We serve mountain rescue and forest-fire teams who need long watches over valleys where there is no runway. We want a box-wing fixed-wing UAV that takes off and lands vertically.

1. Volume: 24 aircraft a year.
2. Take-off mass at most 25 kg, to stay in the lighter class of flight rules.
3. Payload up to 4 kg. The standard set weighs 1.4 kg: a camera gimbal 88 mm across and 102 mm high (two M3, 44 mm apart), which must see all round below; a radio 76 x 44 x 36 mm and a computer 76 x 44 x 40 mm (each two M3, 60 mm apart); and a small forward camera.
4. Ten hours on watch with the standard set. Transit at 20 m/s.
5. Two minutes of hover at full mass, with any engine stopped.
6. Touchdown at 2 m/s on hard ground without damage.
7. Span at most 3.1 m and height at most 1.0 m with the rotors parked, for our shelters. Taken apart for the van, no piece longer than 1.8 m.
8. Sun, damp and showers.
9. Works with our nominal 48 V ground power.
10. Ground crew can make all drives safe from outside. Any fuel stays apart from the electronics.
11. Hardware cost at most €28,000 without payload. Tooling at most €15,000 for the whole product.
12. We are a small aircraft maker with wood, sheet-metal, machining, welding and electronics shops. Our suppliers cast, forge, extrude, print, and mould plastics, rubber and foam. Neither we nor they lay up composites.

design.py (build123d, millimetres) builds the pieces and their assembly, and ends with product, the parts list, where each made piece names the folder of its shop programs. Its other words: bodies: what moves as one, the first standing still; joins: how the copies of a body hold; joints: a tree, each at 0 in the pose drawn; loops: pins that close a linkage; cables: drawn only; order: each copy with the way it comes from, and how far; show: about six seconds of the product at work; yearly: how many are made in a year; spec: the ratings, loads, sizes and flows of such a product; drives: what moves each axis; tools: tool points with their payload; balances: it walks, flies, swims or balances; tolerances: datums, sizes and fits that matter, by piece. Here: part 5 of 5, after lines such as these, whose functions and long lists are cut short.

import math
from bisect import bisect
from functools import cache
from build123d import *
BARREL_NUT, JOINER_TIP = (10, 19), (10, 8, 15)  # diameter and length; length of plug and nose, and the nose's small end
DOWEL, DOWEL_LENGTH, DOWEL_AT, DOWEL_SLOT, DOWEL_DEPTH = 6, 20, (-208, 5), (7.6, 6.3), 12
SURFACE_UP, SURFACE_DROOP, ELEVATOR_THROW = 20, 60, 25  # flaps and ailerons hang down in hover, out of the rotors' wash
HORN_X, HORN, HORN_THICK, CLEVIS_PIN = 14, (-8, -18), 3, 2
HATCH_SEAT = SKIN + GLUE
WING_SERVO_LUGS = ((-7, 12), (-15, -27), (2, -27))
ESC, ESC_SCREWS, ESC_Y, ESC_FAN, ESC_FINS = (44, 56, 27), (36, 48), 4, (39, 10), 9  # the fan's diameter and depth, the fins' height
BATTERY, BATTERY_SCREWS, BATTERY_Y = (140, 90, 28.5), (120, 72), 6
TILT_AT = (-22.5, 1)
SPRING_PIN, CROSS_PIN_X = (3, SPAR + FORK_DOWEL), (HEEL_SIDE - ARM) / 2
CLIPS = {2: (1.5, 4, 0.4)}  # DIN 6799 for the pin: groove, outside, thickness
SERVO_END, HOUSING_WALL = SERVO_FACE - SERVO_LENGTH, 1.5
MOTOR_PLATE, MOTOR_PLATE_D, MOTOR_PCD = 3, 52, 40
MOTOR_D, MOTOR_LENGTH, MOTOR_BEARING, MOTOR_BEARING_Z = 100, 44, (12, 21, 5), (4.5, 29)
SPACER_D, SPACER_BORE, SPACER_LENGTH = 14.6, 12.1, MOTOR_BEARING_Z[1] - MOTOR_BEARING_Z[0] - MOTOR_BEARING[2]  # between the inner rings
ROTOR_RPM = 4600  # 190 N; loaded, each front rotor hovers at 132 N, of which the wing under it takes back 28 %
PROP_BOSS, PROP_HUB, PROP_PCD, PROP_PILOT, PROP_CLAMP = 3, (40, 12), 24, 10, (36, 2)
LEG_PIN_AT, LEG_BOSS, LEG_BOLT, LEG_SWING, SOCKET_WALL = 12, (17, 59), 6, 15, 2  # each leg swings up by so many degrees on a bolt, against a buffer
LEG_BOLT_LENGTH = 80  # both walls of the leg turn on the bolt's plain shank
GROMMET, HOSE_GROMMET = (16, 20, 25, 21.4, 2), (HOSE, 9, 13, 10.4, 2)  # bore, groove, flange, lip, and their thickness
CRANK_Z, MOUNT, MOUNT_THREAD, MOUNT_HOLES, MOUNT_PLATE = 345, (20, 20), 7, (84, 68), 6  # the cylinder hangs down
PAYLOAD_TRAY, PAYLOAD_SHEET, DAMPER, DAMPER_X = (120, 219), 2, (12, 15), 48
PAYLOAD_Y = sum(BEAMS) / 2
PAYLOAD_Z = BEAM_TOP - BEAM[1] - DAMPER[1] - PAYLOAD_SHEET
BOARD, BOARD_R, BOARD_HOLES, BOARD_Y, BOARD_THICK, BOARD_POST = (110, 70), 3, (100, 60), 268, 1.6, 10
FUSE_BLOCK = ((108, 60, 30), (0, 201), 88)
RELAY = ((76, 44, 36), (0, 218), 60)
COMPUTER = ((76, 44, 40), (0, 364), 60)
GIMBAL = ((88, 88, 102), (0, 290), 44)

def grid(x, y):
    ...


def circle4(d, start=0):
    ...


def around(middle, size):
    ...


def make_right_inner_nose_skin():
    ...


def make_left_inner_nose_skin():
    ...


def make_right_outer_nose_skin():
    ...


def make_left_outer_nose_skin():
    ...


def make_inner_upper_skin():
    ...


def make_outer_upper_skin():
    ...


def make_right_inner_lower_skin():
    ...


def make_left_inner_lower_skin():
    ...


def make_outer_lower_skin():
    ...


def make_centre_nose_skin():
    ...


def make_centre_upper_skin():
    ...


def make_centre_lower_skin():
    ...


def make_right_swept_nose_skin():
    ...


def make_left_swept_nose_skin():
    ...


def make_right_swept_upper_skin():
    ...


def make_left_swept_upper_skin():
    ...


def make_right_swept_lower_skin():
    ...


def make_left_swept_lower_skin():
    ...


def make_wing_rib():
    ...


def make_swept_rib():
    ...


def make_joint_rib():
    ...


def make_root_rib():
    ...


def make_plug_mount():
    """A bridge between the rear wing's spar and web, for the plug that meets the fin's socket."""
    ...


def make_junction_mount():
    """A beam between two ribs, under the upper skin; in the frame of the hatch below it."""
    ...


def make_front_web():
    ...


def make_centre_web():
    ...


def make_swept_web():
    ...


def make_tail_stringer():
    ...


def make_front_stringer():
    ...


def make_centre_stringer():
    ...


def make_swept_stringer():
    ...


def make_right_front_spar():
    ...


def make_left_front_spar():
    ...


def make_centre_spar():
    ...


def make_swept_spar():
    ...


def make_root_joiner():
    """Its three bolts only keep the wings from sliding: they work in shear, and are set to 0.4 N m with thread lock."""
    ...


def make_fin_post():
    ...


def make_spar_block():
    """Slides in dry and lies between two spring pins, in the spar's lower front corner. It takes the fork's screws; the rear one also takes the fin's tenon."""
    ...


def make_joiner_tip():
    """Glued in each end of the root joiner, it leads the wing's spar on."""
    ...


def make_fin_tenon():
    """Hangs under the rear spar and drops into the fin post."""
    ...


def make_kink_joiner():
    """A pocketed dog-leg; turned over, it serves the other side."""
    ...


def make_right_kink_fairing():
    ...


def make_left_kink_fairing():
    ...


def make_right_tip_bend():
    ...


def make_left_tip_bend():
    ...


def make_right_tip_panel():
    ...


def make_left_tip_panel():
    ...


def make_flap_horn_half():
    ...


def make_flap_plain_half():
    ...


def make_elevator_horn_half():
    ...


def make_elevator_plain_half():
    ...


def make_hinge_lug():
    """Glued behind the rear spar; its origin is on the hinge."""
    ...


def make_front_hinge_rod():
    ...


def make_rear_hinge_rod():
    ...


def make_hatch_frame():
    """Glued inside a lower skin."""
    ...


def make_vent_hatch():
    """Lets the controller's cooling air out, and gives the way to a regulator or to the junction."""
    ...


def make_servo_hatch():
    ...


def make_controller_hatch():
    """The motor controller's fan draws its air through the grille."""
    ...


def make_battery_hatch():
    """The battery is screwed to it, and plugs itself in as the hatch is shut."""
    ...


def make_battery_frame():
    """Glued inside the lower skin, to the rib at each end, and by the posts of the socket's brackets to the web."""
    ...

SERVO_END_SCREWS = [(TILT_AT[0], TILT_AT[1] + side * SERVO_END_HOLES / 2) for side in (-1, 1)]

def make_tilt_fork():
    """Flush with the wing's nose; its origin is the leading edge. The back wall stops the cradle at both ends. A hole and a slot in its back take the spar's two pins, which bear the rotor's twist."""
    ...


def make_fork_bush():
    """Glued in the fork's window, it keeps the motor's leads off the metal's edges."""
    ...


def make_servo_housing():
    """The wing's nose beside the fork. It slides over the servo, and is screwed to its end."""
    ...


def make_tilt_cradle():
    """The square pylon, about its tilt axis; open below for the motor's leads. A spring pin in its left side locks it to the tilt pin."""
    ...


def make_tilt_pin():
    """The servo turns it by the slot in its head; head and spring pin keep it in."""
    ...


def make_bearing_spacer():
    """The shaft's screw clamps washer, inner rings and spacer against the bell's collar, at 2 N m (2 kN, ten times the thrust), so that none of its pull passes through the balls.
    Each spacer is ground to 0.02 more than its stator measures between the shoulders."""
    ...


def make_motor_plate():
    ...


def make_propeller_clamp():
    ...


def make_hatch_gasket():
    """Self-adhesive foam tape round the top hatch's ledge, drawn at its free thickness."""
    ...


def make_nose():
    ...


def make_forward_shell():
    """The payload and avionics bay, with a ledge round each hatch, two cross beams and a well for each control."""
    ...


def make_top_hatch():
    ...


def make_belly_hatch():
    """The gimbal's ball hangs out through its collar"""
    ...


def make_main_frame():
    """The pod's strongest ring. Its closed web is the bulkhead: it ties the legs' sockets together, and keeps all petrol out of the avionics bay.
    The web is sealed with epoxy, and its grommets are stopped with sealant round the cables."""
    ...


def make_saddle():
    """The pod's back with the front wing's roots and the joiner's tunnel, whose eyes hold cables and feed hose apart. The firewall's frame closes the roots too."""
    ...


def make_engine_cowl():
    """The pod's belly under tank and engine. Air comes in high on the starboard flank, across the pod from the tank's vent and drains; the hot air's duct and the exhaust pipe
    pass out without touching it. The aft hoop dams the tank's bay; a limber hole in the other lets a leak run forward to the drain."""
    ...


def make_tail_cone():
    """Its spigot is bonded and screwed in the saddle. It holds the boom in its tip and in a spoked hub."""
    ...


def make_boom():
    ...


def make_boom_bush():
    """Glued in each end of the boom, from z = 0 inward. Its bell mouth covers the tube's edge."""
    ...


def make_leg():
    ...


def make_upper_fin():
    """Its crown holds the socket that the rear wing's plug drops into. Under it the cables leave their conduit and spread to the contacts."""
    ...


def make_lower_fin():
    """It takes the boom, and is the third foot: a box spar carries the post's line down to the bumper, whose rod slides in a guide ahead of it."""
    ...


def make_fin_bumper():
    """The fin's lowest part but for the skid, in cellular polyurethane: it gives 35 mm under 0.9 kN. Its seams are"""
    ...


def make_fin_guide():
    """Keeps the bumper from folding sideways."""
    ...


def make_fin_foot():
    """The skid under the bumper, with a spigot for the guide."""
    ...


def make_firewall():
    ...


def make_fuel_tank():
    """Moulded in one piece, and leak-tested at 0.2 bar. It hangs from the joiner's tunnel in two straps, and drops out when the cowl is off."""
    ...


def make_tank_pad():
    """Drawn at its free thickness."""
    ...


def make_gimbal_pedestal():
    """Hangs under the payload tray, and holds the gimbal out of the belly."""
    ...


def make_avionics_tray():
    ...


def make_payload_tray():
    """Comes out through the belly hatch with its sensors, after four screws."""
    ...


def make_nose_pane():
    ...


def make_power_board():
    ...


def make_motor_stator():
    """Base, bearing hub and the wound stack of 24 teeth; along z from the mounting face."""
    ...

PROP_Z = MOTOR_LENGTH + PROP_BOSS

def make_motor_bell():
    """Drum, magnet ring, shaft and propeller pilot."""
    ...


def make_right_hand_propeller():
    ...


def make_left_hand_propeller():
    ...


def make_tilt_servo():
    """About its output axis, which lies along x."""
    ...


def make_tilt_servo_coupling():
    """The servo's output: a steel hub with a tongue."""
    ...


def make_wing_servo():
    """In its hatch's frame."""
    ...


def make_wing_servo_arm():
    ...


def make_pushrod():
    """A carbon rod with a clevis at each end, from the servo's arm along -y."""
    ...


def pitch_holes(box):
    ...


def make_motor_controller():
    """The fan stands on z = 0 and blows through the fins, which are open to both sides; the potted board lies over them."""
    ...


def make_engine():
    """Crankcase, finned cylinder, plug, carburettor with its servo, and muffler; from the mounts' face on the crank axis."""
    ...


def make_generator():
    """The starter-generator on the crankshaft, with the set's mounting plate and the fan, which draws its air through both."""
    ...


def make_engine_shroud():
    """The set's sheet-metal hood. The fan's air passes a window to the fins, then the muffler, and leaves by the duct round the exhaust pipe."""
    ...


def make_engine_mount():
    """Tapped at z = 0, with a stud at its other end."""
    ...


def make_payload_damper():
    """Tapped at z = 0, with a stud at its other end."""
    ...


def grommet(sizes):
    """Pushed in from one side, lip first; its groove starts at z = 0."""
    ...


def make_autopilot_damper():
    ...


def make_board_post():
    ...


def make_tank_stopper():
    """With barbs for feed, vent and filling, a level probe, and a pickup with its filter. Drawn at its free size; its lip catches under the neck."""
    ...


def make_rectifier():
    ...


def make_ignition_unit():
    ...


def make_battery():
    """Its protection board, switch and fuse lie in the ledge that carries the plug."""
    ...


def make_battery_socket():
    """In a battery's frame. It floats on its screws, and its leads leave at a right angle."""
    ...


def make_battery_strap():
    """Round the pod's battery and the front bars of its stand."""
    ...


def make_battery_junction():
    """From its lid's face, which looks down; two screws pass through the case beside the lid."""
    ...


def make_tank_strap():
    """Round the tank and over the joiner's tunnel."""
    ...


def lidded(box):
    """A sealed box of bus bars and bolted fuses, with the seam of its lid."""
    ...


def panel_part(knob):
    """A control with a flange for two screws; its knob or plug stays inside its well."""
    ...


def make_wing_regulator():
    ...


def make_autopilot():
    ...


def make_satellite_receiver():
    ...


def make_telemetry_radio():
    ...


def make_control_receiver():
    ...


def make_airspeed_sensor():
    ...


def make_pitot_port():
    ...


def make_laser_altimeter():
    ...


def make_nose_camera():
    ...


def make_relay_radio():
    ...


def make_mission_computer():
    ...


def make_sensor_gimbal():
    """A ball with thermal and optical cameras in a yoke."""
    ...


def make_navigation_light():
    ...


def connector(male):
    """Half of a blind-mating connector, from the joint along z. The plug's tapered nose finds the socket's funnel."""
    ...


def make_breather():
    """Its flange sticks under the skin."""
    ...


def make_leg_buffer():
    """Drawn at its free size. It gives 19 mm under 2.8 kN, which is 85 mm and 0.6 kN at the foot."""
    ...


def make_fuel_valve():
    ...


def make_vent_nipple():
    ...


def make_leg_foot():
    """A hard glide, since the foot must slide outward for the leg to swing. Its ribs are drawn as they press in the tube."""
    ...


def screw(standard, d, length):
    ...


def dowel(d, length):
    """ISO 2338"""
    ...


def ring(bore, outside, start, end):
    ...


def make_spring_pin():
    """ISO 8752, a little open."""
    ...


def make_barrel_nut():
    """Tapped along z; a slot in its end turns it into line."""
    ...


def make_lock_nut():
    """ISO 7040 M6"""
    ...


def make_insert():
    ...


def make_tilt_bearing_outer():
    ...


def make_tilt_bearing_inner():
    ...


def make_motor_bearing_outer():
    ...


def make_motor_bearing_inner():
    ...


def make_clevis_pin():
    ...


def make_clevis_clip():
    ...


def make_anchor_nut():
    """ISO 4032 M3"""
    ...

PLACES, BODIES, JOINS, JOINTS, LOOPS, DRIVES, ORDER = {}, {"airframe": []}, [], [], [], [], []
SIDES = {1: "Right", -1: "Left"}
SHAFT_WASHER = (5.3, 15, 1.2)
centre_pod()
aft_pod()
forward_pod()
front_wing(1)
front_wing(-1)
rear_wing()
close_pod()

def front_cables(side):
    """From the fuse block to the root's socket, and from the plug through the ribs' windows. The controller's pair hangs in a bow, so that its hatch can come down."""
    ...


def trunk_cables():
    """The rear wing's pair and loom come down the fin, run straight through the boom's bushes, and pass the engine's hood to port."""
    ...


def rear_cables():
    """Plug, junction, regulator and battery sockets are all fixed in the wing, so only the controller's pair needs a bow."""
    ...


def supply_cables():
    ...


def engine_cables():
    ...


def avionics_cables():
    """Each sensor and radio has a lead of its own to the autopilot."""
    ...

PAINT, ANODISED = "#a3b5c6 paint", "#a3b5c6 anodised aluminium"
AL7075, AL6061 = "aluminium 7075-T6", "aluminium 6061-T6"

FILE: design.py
MADE = [
    ("plywood", PAINT, ["Right inner nose skin", "Left inner nose skin", "Right outer nose skin", "Left outer nose skin", "Inner upper skin", "Outer upper skin", "Right inner lower skin", "Left inner lower skin",
                        "Outer lower skin", "Centre nose skin", "Centre upper skin", "Centre lower skin", *(f"{hand} swept {which} skin" for hand in SIDES.values() for which in ("nose", "upper", "lower"))]),
    ("plywood", "plywood", ["Wing rib", "Swept rib", "Front web", "Centre web", "Swept web", "Avionics tray"]),
    ("spruce", "spruce", ["Front stringer", "Centre stringer", "Swept stringer"]),
    (AL6061, "aluminium", ["Tail stringer"]),
    ("PA12", PAINT, ["Joint rib", "Root rib", *(f"{hand} {what}" for hand in SIDES.values() for what in ("kink fairing", "tip bend", "tip panel")), "Flap horn half", "Flap plain half", "Elevator horn half",
                     "Elevator plain half", "Servo housing", "Nose", "Forward shell", "Top hatch", "Belly hatch", "Main frame", "Saddle", "Engine cowl", "Tail cone", "Upper fin", "Lower fin", "Fin foot"]),
    ("PA12", "light grey plastic", ["Hinge lug", "Hatch frame", "Battery frame", "Plug mount", "Junction mount", "Joiner tip", "Boom bush", "Fork bush", "Gimbal pedestal"]),
    ("HDPE", "white plastic", ["Fuel tank"]),
    (AL7075, "aluminium", ["Right front spar", "Left front spar", "Centre spar", "Swept spar", "Root joiner", "Fin post", "Spar block", "Fin tenon", "Kink joiner", "Payload tray", "Fin guide", "Front hinge rod", "Rear hinge rod"]),
    (AL7075, ANODISED, ["Tilt fork", "Tilt cradle", "Boom"]),
    (AL6061, ANODISED, ["Motor plate", "Propeller clamp", "Vent hatch", "Servo hatch", "Controller hatch", "Battery hatch"]),
    (AL7075, "#e4e8ec paint", ["Leg"]),
    ("stainless steel 303", "stainless steel", ["Tilt pin", "Bearing spacer"]),
    ("phenolic laminate", "dark grey plastic", ["Firewall"]),
    ("PC", "clear", ["Nose pane"]),
    ("foam", "#a3b5c6 rubber", ["Fin bumper"]),
    ("foam", "black rubber", ["Tank pad"]),
    ("FR4", "green plastic", ["Power board"]),
]
# Hatch, battery and junction screws come out in service; they are bought with a nylon locking patch, which their sizes don't say
SCREWS = {"Skin screw": ("TAPPING", 2.2, 6.5), "Hatch screw": ("ISO7380", 3, 8), "Battery screw": ("ISO7380", 3, 6), "Case screw, thread lock": ("ISO7380", 3, 6), "Box screw, thread lock": ("ISO7380", 3, 8), "Lug screw, thread lock": ("ISO7380", 2.5, 4),
          "Wing bolt, thread lock": ("ISO7380", 5, 16), "Frame bolt, thread lock": ("ISO7380", 5, 8), "Shaft screw, thread lock": ("ISO7380", 5, 10), "Leg bolt": ("ISO4762", LEG_BOLT, LEG_BOLT_LENGTH), "Junction screw": ("ISO4762", 3, 20),
          "Fork screw, thread lock": ("ISO4762", 4, 22), "Servo screw, thread lock": ("ISO4762", 3, 16), "Plate screw, thread lock": ("ISO10642", 3, 10), "Motor screw, thread lock": ("ISO7380", 4, 10),
          "Propeller screw, thread lock": ("ISO4762", 4, 22), "Tenon screw, thread lock": ("ISO4762", 5, 25)}
PITCH = {2.5: 0.45, 3: 0.5, 4: 0.7, 5: 0.8}


def tapped(d, spots, start, end, male=False):
    return [{"male": male, "d": d, "pitch": PITCH[d], "from": [x, y, start], "to": [x, y, end]} for x, y in spots]


def unit(what, grams, finish="black plastic", material="ABS", threads=(), **more):
    return {"bought": what, "grams": grams, "finish": finish, "material": material, **({"threads": threads} if threads else {}), **more}


MOTOR_NAME = "brushless outrunner motor 8820, 24 slots, 28 magnets, sensorless, 130 rpm/V, 50 V, 2.8 kW lasting and 4 kW at peak"
TILT_SERVO_NAME = "brushless servo actuator 26 mm, planetary gearhead 400:1, magnetic encoder, CAN, sealed, 48 V, 5 N m lasting and 15 N m at peak"
WING_SERVO_NAME = "coreless wing servo 12 mm, steel gears 280:1, magnetic encoder, 8.4 V, 2.2 N m"
GENERATOR_NAME = "generator set, 32 cc two-stroke with 1.3 kW 50 V starter-generator, fan, hood, crank sensor, muffler and throttle servo"
BOUGHT = {
    "Insert": {"bought": "INSERT M3x4"},
    "Anchor nut": {"bought": "ISO4032 M3", "finish": "stainless steel"},
    "Lock nut": {"bought": "ISO7040 M6", "finish": "stainless steel"},
    "Barrel nut": unit("barrel nut M5, 10 x 19", 3.2, "aluminium", AL7075, tapped(5, [(0, 0)], *around(0, BARREL_NUT[0]))),
    "Dowel": {"bought": f"ISO2338 {DOWEL}x{DOWEL_LENGTH}", "finish": "stainless steel"},
    "Peg": unit(f"beech dowel {DOWEL} x {DOWEL_LENGTH}", 0.4, "beech", "beech"),
    "Spring pin": unit(f"slotted spring pin ISO 8752 {SPRING_PIN[0]} x {SPRING_PIN[1]}", 0.8, "stainless steel", "stainless spring steel 301"),
    "Clevis pin": unit("clevis pin 2 x 6 with groove", 0.25, "stainless steel", "stainless steel 303"),
    "Clevis clip": {"bought": f"DIN6799 {CLIPS[CLEVIS_PIN][0]}", "finish": "stainless steel"},
    "Grommet": unit("push-in grommet 16 x 20 x 3", 1.2, "black rubber", "rubber FKM"),
    "Hose grommet": unit("push-in grommet 5 x 9 x 3", 0.5, "black rubber", "rubber FKM"),
    "Hatch gasket": unit("self-adhesive closed-cell foam tape 3 x 1.5", 1, "black rubber", "foam"),
    "Breather": unit("membrane vent 16 x 5", 0.3, "dark grey plastic", "PC"),
    "Vent nipple": unit("vent tube 4 x 60 with flame screen", 4, "brass", "brass C360"),
    "Shaft washer": unit("washer ISO 7093 M5", 1.4, "stainless steel", "stainless steel 304"),
    "Motor bearing inner": {"bought": "BEARING 6801"},
    "Motor bearing outer": {"bought": "BEARING 6801"},
    "Tilt bearing inner": unit("flanged ball bearing F6800-2RS 10x19x5", 1.9, "stainless steel", "stainless steel 420"),
    "Tilt bearing outer": unit("flanged ball bearing F6800-2RS 10x19x5", 4.2, "stainless steel", "stainless steel 420"),
    "Motor stator": unit(MOTOR_NAME, 395, ANODISED, AL6061, tapped(4, circle4(MOTOR_PCD), 0, 7)),
    "Motor bell": unit(MOTOR_NAME, 250, ANODISED, AL6061,
                       tapped(4, circle4(PROP_PCD, 45), PROP_Z, MOTOR_LENGTH - 6) + tapped(5, [(0, 0)], MOTOR_BEARING_Z[0] + 0.2, MOTOR_BEARING_Z[0] + 12)),
    "Right hand propeller": unit("carbon propeller 30 x 18 in, right hand", 110, PAINT, "PA6-GF30"),
    "Left hand propeller": unit("carbon propeller 30 x 18 in, left hand", 110, PAINT, "PA6-GF30"),
    "Motor controller": unit("brushless motor controller, 12S 120 A, CAN, potted, IP67, with finned heat sink and sealed fan", 110, "black anodised aluminium", AL6061, tapped(3, grid(*ESC_SCREWS), 0, 6)),
    "Tilt servo": unit(TILT_SERVO_NAME, 205, "black anodised aluminium", AL6061,
                       [{"male": False, "d": 3, "pitch": PITCH[3], "from": [SERVO_END, 0, z - TILT_AT[1]], "to": [SERVO_END + 6, 0, z - TILT_AT[1]]} for _, z in SERVO_END_SCREWS]),
    "Tilt servo coupling": unit(TILT_SERVO_NAME, 9, "stainless steel", "stainless steel 420"),
    "Wing servo": unit(WING_SERVO_NAME, 34, "black anodised aluminium", AL6061, tapped(2.5, WING_SERVO_LUGS, HATCH_SEAT, HATCH_SEAT + 3.5)),
    "Wing servo arm": unit(WING_SERVO_NAME, 2.5, "red anodised aluminium", AL6061),
    "Pushrod": unit("carbon pushrod 3 mm with two clevises", 3, material="PA6-GF30"),
    "Engine": unit(GENERATOR_NAME, 1450, "aluminium", "aluminium A356"),
    "Generator": unit(GENERATOR_NAME, 950, "black anodised aluminium", AL6061, [{"male": False, "d": 5, "pitch": PITCH[5], "from": [x, 0, z], "to": [x, -MOUNT_PLATE, z]} for x, z in grid(*MOUNT_HOLES)]),
    "Engine shroud": unit(GENERATOR_NAME, 85, "aluminium", "aluminium 5052-H32"),
    "Engine mount": unit("rubber mount 20 x 20, M5 thread and stud", 14, "black rubber", "rubber NBR", tapped(5, [(0, 0)], 0, MOUNT_THREAD) + tapped(5, [(0, 0)], MOUNT[1], MOUNT[1] + MOUNT_PLATE, True)),
    "Payload damper": unit("rubber mount 12 x 15, M3", 4, "blue rubber", "silicone", tapped(3, [(0, 0)], 0, 7) + tapped(3, [(0, 0)], DAMPER[1], DAMPER[1] + 5, True)),
    "Autopilot damper": unit("self-adhesive gel damper 8 x 8", 0.5, "blue rubber", "rubber NBR"),
    "Board post": unit("hexagon spacer M3 x 10", 1.7, "brass", "brass C360", tapped(3, [(0, 0)], 0, BOARD_POST)),
    "Rectifier": unit("generator controller: synchronous rectifier, starter and charge regulator, CAN, potted, with sealed plugs, 60 V 40 A", 85, "black anodised aluminium", AL6061),
    "Ignition unit": unit("electronic ignition, potted, with sealed plugs, 12 V 3 W, off when unpowered", 60, "aluminium", AL6061),
    "Tank stopper": unit("tank stopper with three barbs, level sensor and filter pickup", 35, "black rubber", "rubber NBR"),
    "Tank strap": unit("hook-and-loop cinch strap 20 mm", 9, "black fabric", "fabric", flexible=True),
    "Fuel valve": unit("flush filling valve, self-closing", 10, "aluminium", AL6061),
    "Battery": unit("lithium polymer battery 12S, 44.4 V 2 Ah, 50 C, in a hard case, with protection board, main switch, 100 A fuse, thermistor, CAN and blade plug", 585, "blue plastic",
                    threads=tapped(3, grid(*BATTERY_SCREWS), 0, 6)),
    "Battery socket": unit("right-angle blind-mating blade socket, 2 x 100 A and 4 pins", 14, "yellow plastic", "PA6"),
    "Battery strap": unit("hook-and-loop cinch strap 20 x 400", 5, "black fabric", "fabric", flexible=True),
    "Battery junction": unit("sealed bus bar block 58 V 200 A, two bolted 100 A fuses", 85, material="PBT-GF30"),
    "Fuse block": unit("sealed bus bar block 58 V 250 A, four bolted and five blade fuses, 20 A relay for the charge socket, current and voltage sensor, CAN hub", 195, material="PBT-GF30", threads=tapped(3, pitch_holes(FUSE_BLOCK), 0, 8)),
    "Arming plug": unit("sealed loop plug and panel socket, 24 V 2 A", 10, "yellow plastic", "PA6"),
    "Stop switch": unit("sealed two-pole locking toggle switch, 60 V 2 A", 14, "red plastic", "PA6"),
    "Charge socket": unit("charging socket with cap, 58 V 15 A", 10, material="PA6"),
    "Wing regulator": unit("regulator 48 V to 8 V 10 A, potted, with CAN node and a fuse for each outlet", 32, "black anodised aluminium", AL6061),
    "Autopilot": unit("autopilot with two inertial sensors and barometer, 5 V 3 W", 75, "orange plastic"),
    "Satellite receiver": unit("satellite receiver with compass, 5 V", 32),
    "Telemetry radio": unit("telemetry radio 868 MHz with antenna, 5 V 4 W", 30),
    "Control receiver": unit("control receiver 2.4 GHz with antenna and a switched output, low without a link, 5 V", 12),
    "Airspeed sensor": unit("airspeed sensor, 5 V", 5),
    "Pitot port": unit("pitot port 6 mm", 2, "aluminium", AL6061),
    "Laser altimeter": unit("laser altimeter, 5 V", 10),
    "Nose camera": unit("forward camera, 12 V 2 W", 45),
    "Sensor gimbal": unit("thermal and optical camera gimbal, 12 V 12 W", 750, "dark grey plastic", threads=tapped(3, pitch_holes(GIMBAL), 0, 7)),
    "Relay radio": unit("relay radio, 12 V 8 W", 300, "black anodised aluminium", AL6061, tapped(3, pitch_holes(RELAY), 0, 6)),
    "Mission computer": unit("mission computer, 12 V 8 W", 280, "black anodised aluminium", AL6061, tapped(3, pitch_holes(COMPUTER), 0, 6)),
    "Navigation light": unit("LED navigation light, 8 V 1 W", 8, "dark grey plastic", "PC"),
    "Wing plug": unit("blind-mating plug, 2 x 120 A and 6 pins", 28, "yellow plastic", "PA6"),
    "Wing socket": unit("blind-mating socket, 2 x 120 A and 6 pins", 30, "yellow plastic", "PA6"),
    "Leg buffer": unit("cellular polyurethane buffer 32 x 32, 0.6 g/cm3", 15, "yellow rubber", "foam"),
    "Leg foot": unit("ribbed polyamide tube glide 35", 12, "light grey plastic", "PA6"),
}
PIECES = {name: {"folder": name.lower().replace(" ", "_"), "material": material, "finish": finish} for material, finish, names in MADE for name in names}
PIECES |= {name: {"bought": f"{kind} {'' if kind == 'TAPPING' else 'M'}{d}x{length}", "finish": "stainless steel"} for name, (kind, d, length) in SCREWS.items()}
PIECES |= BOUGHT


def copies(name, part):
    return [at * part for at in PLACES[name]]


if __name__ == "__main__":
    assembly = Compound(children=[
        *copies("Right inner nose skin", make_right_inner_nose_skin()),  # Right inner nose skin
        *copies("Left inner nose skin", make_left_inner_nose_skin()),  # Left inner nose skin
        *copies("Right outer nose skin", make_right_outer_nose_skin()),  # Right outer nose skin

        *copies("Left outer nose skin", make_left_outer_nose_skin()),  # Left outer nose skin
        *copies("Inner upper skin", make_inner_upper_skin()),  # Inner upper skin
        *copies("Outer upper skin", make_outer_upper_skin()),  # Outer upper skin
        *copies("Right inner lower skin", make_right_inner_lower_skin()),  # Right inner lower skin
        *copies("Left inner lower skin", make_left_inner_lower_skin()),  # Left inner lower skin
        *copies("Outer lower skin", make_outer_lower_skin()),  # Outer lower skin
        *copies("Centre nose skin", make_centre_nose_skin()),  # Centre nose skin
        *copies("Centre upper skin", make_centre_upper_skin()),  # Centre upper skin
        *copies("Centre lower skin", make_centre_lower_skin()),  # Centre lower skin
        *copies("Right swept nose skin", make_right_swept_nose_skin()),  # Right swept nose skin
        *copies("Right swept upper skin", make_right_swept_upper_skin()),  # Right swept upper skin
        *copies("Right swept lower skin", make_right_swept_lower_skin()),  # Right swept lower skin
        *copies("Left swept nose skin", make_left_swept_nose_skin()),  # Left swept nose skin
        *copies("Left swept upper skin", make_left_swept_upper_skin()),  # Left swept upper skin
        *copies("Left swept lower skin", make_left_swept_lower_skin()),  # Left swept lower skin
        *copies("Wing rib", make_wing_rib()),  # Wing rib
        *copies("Swept rib", make_swept_rib()),  # Swept rib
        *copies("Front web", make_front_web()),  # Front web
        *copies("Centre web", make_centre_web()),  # Centre web
        *copies("Swept web", make_swept_web()),  # Swept web
        *copies("Avionics tray", make_avionics_tray()),  # Avionics tray
        *copies("Front stringer", make_front_stringer()),  # Front stringer
        *copies("Tail stringer", make_tail_stringer()),  # Tail stringer
        *copies("Centre stringer", make_centre_stringer()),  # Centre stringer
        *copies("Swept stringer", make_swept_stringer()),  # Swept stringer
        *copies("Joint rib", make_joint_rib()),  # Joint rib
        *copies("Root rib", make_root_rib()),  # Root rib
        *copies("Right kink fairing", make_right_kink_fairing()),  # Right kink fairing
        *copies("Right tip bend", make_right_tip_bend()),  # Right tip bend
        *copies("Right tip panel", make_right_tip_panel()),  # Right tip panel
        *copies("Left kink fairing", make_left_kink_fairing()),  # Left kink fairing
        *copies("Left tip bend", make_left_tip_bend()),  # Left tip bend
        *copies("Left tip panel", make_left_tip_panel()),  # Left tip panel
        *copies("Flap horn half", make_flap_horn_half()),  # Flap horn half
        *copies("Flap plain half", make_flap_plain_half()),  # Flap plain half
        *copies("Elevator horn half", make_elevator_horn_half()),  # Elevator horn half
        *copies("Elevator plain half", make_elevator_plain_half()),  # Elevator plain half
        *copies("Nose", make_nose()),  # Nose
        *copies("Forward shell", make_forward_shell()),  # Forward shell
        *copies("Top hatch", make_top_hatch()),  # Top hatch
        *copies("Belly hatch", make_belly_hatch()),  # Belly hatch
        *copies("Main frame", make_main_frame()),  # Main frame
        *copies("Saddle", make_saddle()),  # Saddle
        *copies("Engine cowl", make_engine_cowl()),  # Engine cowl
        *copies("Tail cone", make_tail_cone()),  # Tail cone
        *copies("Upper fin", make_upper_fin()),  # Upper fin
        *copies("Lower fin", make_lower_fin()),  # Lower fin
        *copies("Hinge lug", make_hinge_lug()),  # Hinge lug
        *copies("Hatch frame", make_hatch_frame()),  # Hatch frame
        *copies("Battery frame", make_battery_frame()),  # Battery frame
        *copies("Plug mount", make_plug_mount()),  # Plug mount
        *copies("Junction mount", make_junction_mount()),  # Junction mount
        *copies("Joiner tip", make_joiner_tip()),  # Joiner tip
        *copies("Gimbal pedestal", make_gimbal_pedestal()),  # Gimbal pedestal
        *copies("Servo housing", make_servo_housing()),  # Servo housing
        *copies("Fuel tank", make_fuel_tank()),  # Fuel tank
        *copies("Tank pad", make_tank_pad()),  # Tank pad
        *copies("Right front spar", make_right_front_spar()),  # Right front spar
        *copies("Left front spar", make_left_front_spar()),  # Left front spar
        *copies("Centre spar", make_centre_spar()),  # Centre spar
        *copies("Swept spar", make_swept_spar()),  # Swept spar
        *copies("Root joiner", make_root_joiner()),  # Root joiner
        *copies("Fin post", make_fin_post()),  # Fin post
        *copies("Spar block", make_spar_block()),  # Spar block
        *copies("Fin tenon", make_fin_tenon()),  # Fin tenon
        *copies("Kink joiner", make_kink_joiner()),  # Kink joiner
        *copies("Payload tray", make_payload_tray()),  # Payload tray
        *copies("Tilt fork", make_tilt_fork()),  # Tilt fork
        *copies("Fork bush", make_fork_bush()),  # Fork bush
        *copies("Tilt cradle", make_tilt_cradle()),  # Tilt cradle
        *copies("Boom", make_boom()),  # Boom
        *copies("Boom bush", make_boom_bush()),  # Boom bush
        *copies("Motor plate", make_motor_plate()),  # Motor plate
        *copies("Propeller clamp", make_propeller_clamp()),  # Propeller clamp
        *copies("Vent hatch", make_vent_hatch()),  # Vent hatch
        *copies("Battery hatch", make_battery_hatch()),  # Battery hatch
        *copies("Servo hatch", make_servo_hatch()),  # Servo hatch
        *copies("Controller hatch", make_controller_hatch()),  # Controller hatch
        *copies("Leg", make_leg()),  # Leg
        *copies("Tilt pin", make_tilt_pin()),  # Tilt pin
        *copies("Bearing spacer", make_bearing_spacer()),  # Bearing spacer
        *copies("Front hinge rod", make_front_hinge_rod()),  # Front hinge rod
        *copies("Rear hinge rod", make_rear_hinge_rod()),  # Rear hinge rod
        *copies("Firewall", make_firewall()),  # Firewall
        *copies("Nose pane", make_nose_pane()),  # Nose pane
        *copies("Fin foot", make_fin_foot()),  # Fin foot
        *copies("Fin bumper", make_fin_bumper()),  # Fin bumper
        *copies("Fin guide", make_fin_guide()),  # Fin guide
        *copies("Power board", make_power_board()),  # Power board
        *copies("Skin screw", screw(*SCREWS["Skin screw"])),  # Skin screw
        *copies("Hatch screw", screw(*SCREWS["Hatch screw"])),  # Hatch screw
        *copies("Leg bolt", screw(*SCREWS["Leg bolt"])),  # Leg bolt
        *copies("Battery screw", screw(*SCREWS["Battery screw"])),  # Battery screw
        *copies("Junction screw", screw(*SCREWS["Junction screw"])),  # Junction screw
        *copies("Case screw, thread lock", screw(*SCREWS["Case screw, thread lock"])),  # Case screw, thread lock
        *copies("Box screw, thread lock", screw(*SCREWS["Box screw, thread lock"])),  # Box screw, thread lock
        *copies("Lug screw, thread lock", screw(*SCREWS["Lug screw, thread lock"])),  # Lug screw, thread lock
        *copies("Wing bolt, thread lock", screw(*SCREWS["Wing bolt, thread lock"])),  # Wing bolt, thread lock
        *copies("Frame bolt, thread lock", screw(*SCREWS["Frame bolt, thread lock"])),  # Frame bolt, thread lock
        *copies("Shaft screw, thread lock", screw(*SCREWS["Shaft screw, thread lock"])),  # Shaft screw, thread lock
        *copies("Fork screw, thread lock", screw(*SCREWS["Fork screw, thread lock"])),  # Fork screw, thread lock
        *copies("Servo screw, thread lock", screw(*SCREWS["Servo screw, thread lock"])),  # Servo screw, thread lock
        *copies("Plate screw, thread lock", screw(*SCREWS["Plate screw, thread lock"])),  # Plate screw, thread lock
        *copies("Motor screw, thread lock", screw(*SCREWS["Motor screw, thread lock"])),  # Motor screw, thread lock
        *copies("Propeller screw, thread lock", screw(*SCREWS["Propeller screw, thread lock"])),  # Propeller screw, thread lock
        *copies("Tenon screw, thread lock", screw(*SCREWS["Tenon screw, thread lock"])),  # Tenon screw, thread lock
        *copies("Dowel", dowel(DOWEL, DOWEL_LENGTH)),  # Dowel
        *copies("Peg", dowel(DOWEL, DOWEL_LENGTH)),  # Peg
        *copies("Spring pin", make_spring_pin()),  # Spring pin
        *copies("Insert", make_insert()),  # Insert
        *copies("Anchor nut", make_anchor_nut()),  # Anchor nut
        *copies("Lock nut", make_lock_nut()),  # Lock nut
        *copies("Barrel nut", make_barrel_nut()),  # Barrel nut
        *copies("Clevis pin", make_clevis_pin()),  # Clevis pin
        *copies("Clevis clip", make_clevis_clip()),  # Clevis clip
        *copies("Grommet", grommet(GROMMET)),  # Grommet
        *copies("Hose grommet", grommet(HOSE_GROMMET)),  # Hose grommet
        *copies("Hatch gasket", make_hatch_gasket()),  # Hatch gasket
        *copies("Breather", make_breather()),  # Breather
        *copies("Vent nipple", make_vent_nipple()),  # Vent nipple
        *copies("Shaft washer", ring(*SHAFT_WASHER[:2], 0, SHAFT_WASHER[2])),  # Shaft washer
        *copies("Motor bearing inner", make_motor_bearing_inner()),  # Motor bearing inner
        *copies("Motor bearing outer", make_motor_bearing_outer()),  # Motor bearing outer
        *copies("Tilt bearing inner", make_tilt_bearing_inner()),  # Tilt bearing inner
        *copies("Tilt bearing outer", make_tilt_bearing_outer()),  # Tilt bearing outer
        *copies("Motor stator", make_motor_stator()),  # Motor stator
        *copies("Motor bell", make_motor_bell()),  # Motor bell
        *copies("Right hand propeller", make_right_hand_propeller()),  # Right hand propeller
        *copies("Left hand propeller", make_left_hand_propeller()),  # Left hand propeller
        *copies("Motor controller", make_motor_controller()),  # Motor controller
        *copies("Tilt servo", make_tilt_servo()),  # Tilt servo
        *copies("Tilt servo coupling", make_tilt_servo_coupling()),  # Tilt servo coupling
        *copies("Wing servo", make_wing_servo()),  # Wing servo
        *copies("Wing servo arm", make_wing_servo_arm()),  # Wing servo arm
        *copies("Pushrod", make_pushrod()),  # Pushrod
        *copies("Engine", make_engine()),  # Engine
        *copies("Generator", make_generator()),  # Generator
        *copies("Engine shroud", make_engine_shroud()),  # Engine shroud
        *copies("Engine mount", make_engine_mount()),  # Engine mount
        *copies("Payload damper", make_payload_damper()),  # Payload damper
        *copies("Autopilot damper", make_autopilot_damper()),  # Autopilot damper
        *copies("Board post", make_board_post()),  # Board post
        *copies("Rectifier", make_rectifier()),  # Rectifier
        *copies("Ignition unit", make_ignition_unit()),  # Ignition unit
        *copies("Tank stopper", make_tank_stopper()),  # Tank stopper
        *copies("Fuel valve", make_fuel_valve()),  # Fuel valve
        *copies("Battery", make_battery()),  # Battery
        *copies("Tank strap", make_tank_strap()),  # Tank strap
        *copies("Battery socket", make_battery_socket()),  # Battery socket
        *copies("Battery strap", make_battery_strap()),  # Battery strap
        *copies("Battery junction", make_battery_junction()),  # Battery junction
        *copies("Fuse block", lidded(FUSE_BLOCK)),  # Fuse block
        *copies("Arming plug", panel_part((24, 10))),  # Arming plug
        *copies("Stop switch", panel_part((6, 6))),  # Stop switch
        *copies("Charge socket", panel_part((18, 14))),  # Charge socket
        *copies("Wing regulator", make_wing_regulator()),  # Wing regulator
        *copies("Autopilot", make_autopilot()),  # Autopilot
        *copies("Satellite receiver", make_satellite_receiver()),  # Satellite receiver
        *copies("Telemetry radio", make_telemetry_radio()),  # Telemetry radio
        *copies("Control receiver", make_control_receiver()),  # Control receiver
        *copies("Airspeed sensor", make_airspeed_sensor()),  # Airspeed sensor
        *copies("Pitot port", make_pitot_port()),  # Pitot port
        *copies("Laser altimeter", make_laser_altimeter()),  # Laser altimeter
        *copies("Nose camera", make_nose_camera()),  # Nose camera
        *copies("Sensor gimbal", make_sensor_gimbal()),  # Sensor gimbal
        *copies("Relay radio", make_relay_radio()),  # Relay radio
        *copies("Mission computer", make_mission_computer()),  # Mission computer
        *copies("Navigation light", make_navigation_light()),  # Navigation light
        *copies("Wing plug", connector(True)),  # Wing plug
        *copies("Wing socket", connector(False)),  # Wing socket
        *copies("Leg buffer", make_leg_buffer()),  # Leg buffer
        *copies("Leg foot", make_leg_foot()),  # Leg foot
    ])

FRONT_SURFACES = [f"{hand.lower()} {what}" for hand in SIDES.values() for what in ("flap", "aileron")]
product = {
    "name": "Ostro box-wing tilt-rotor UAV, an outdoor fixed-wing drone",
    "yearly": 24,
    "pieces": PIECES,
    "bodies": BODIES,
    "joins": JOINS,
    "joints": JOINTS,
    "loops": LOOPS,
    "drives": DRIVES,
    "tools": [{"on": "Payload tray-1", "at": [0, PAYLOAD_Y, PAYLOAD_Z], "payload_kg": 4}],
    "balances": True,
    "tolerances": {"Bearing spacer": {"general": "ISO 2768-fH", "datums": [[SPACER_D / 2 - 0.5, 0, 0]], "features": [{"at": [SPACER_D / 2 - 0.5, 0, SPACER_LENGTH], "place": 0.01}]}},
    # Bus, 44 to 50 V: three batteries of 100 A. The two in the rear wing meet in the junction, whose 100 A fuses guard the rear motor controller and the 8 mm2 pair through fin and boom.
    #   The third lies beside the fuse block. That has 100 A for the pair and for each front controller, 40 A for the generator (26 A), 15 A for the charge socket, and 5 A for each loom and the power board.
    # Rotors: loaded, each front one hovers on 50 A and the rear one on 22 A; each takes 90 A at peak, 270 A in all, from 300 A of batteries and the generator. The pair through the boom carries 42 to 59 A in hover.
    #   Feeds and phases are 8 mm2, controllers and connectors 120 A. The motors are sensorless and brake electrically; the controllers have their own fans.
    # Generator set: the autopilot's CAN bus runs on from the fuse block to the generator controller, which cranks the engine, reads its speed from the phases, works the throttle,
    #   and holds the bus at 50 V and the charge under 12 A. Batteries and fuse block report volts, amps and temperature. The ignition is timed by the crank sensor.
    # Looms: each takes 48 V on two cores of 0.5 mm2 (3.6 A with every servo stalled, 0.5 V lost on the longest), CAN, and the enable and main switch lines to the regulator in its wing.
    #   That passes 48 V to the tilt servo (2 A at stall, 3 A fuse), and makes 8 V for two wing servos (4.5 A, 5 A fuses) and a light (0.5 A fuse). Each servo has its own encoder; none has a brake.
    # Tilts: wind on a rotor in transition asks 3.9 N m of the 5 that last, and with the blades' pulse and a roll 11.5 of the 15 at peak. The forks stop the cradles at 99.8 degrees, so that raised flaps and ailerons stay clear of the blades.
    # Power board, three fused converters: 5 V, 1.7 A for autopilot, satellite receiver, both radios, airspeed sensor, altimeter and fuel level sensor;
    #   12 V, 3 A for gimbal, nose camera, computer and relay radio; 12 V, 0.3 A for the ignition alone.
    # Stops: the stop switch opens the ignition's supply, the batteries' main switches and the charge socket's relay in the fuse block, so nothing past that relay stays live. The arming plug, pulled, takes the enable line from the three controllers.
    #   The ignition stops when the autopilot's line drops, or while the pilot raises the control receiver's. A lost link leaves that low: the engine runs on, and the autopilot flies home.
    # Yellow and clear ones are hoses; leads of several cores are drawn as one, and their plugs, ties, the phases' braided sleeves and the engine bay's fire sleeves are left out
    "cables": front_cables(1) + front_cables(-1) + trunk_cables() + rear_cables() + supply_cables() + engine_cables() + avionics_cables(),
    "order": ORDER,
    "show": [
        {"move": {"left tilt": 90, "right tilt": 90, "rear tilt": 90, **dict.fromkeys(FRONT_SURFACES, SURFACE_DROOP)}, "seconds": 1.2},
        {"move": {"left rotor": 1440, "right rotor": -1440, "rear rotor": 1440, "left tilt": 99, "right tilt": 80}, "seconds": 1.3, "steady": True},
        {"move": {"left rotor": 3240, "right rotor": -3240, "rear rotor": 3240, "left tilt": 0, "right tilt": 0, "rear tilt": 0, **dict.fromkeys(FRONT_SURFACES, 0)}, "seconds": 1.6, "steady": True},
        {"move": {"left rotor": 4320, "right rotor": -4320, "rear rotor": 4320, "left aileron": 20, "right aileron": -20, "left elevator": -25, "right elevator": -25}, "seconds": 1, "steady": True},
        {"move": {"left rotor": 5400, "right rotor": -5400, "rear rotor": 5400, "left aileron": -20, "right aileron": 20, "left elevator": 15, "right elevator": 15}, "seconds": 1, "steady": True},
    ],
    # Balance: dry, the centre of mass lies 253 behind the leading edge, 11 % of the chord ahead of the neutral point; fuel and further payload move it forward.
    #   It never flies with less than the 1.4 kg of payload that are fitted, or ballast of that mass on the payload tray.
    "spec": {"size": [2800, None, None], "grams": 17600, "volts": 48, "use": "aircraft, outdoor", "rpm": ROTOR_RPM, "hot": {"Engine-1": 220, "Generator-1": 90, "Engine shroud-1": 100}},
}
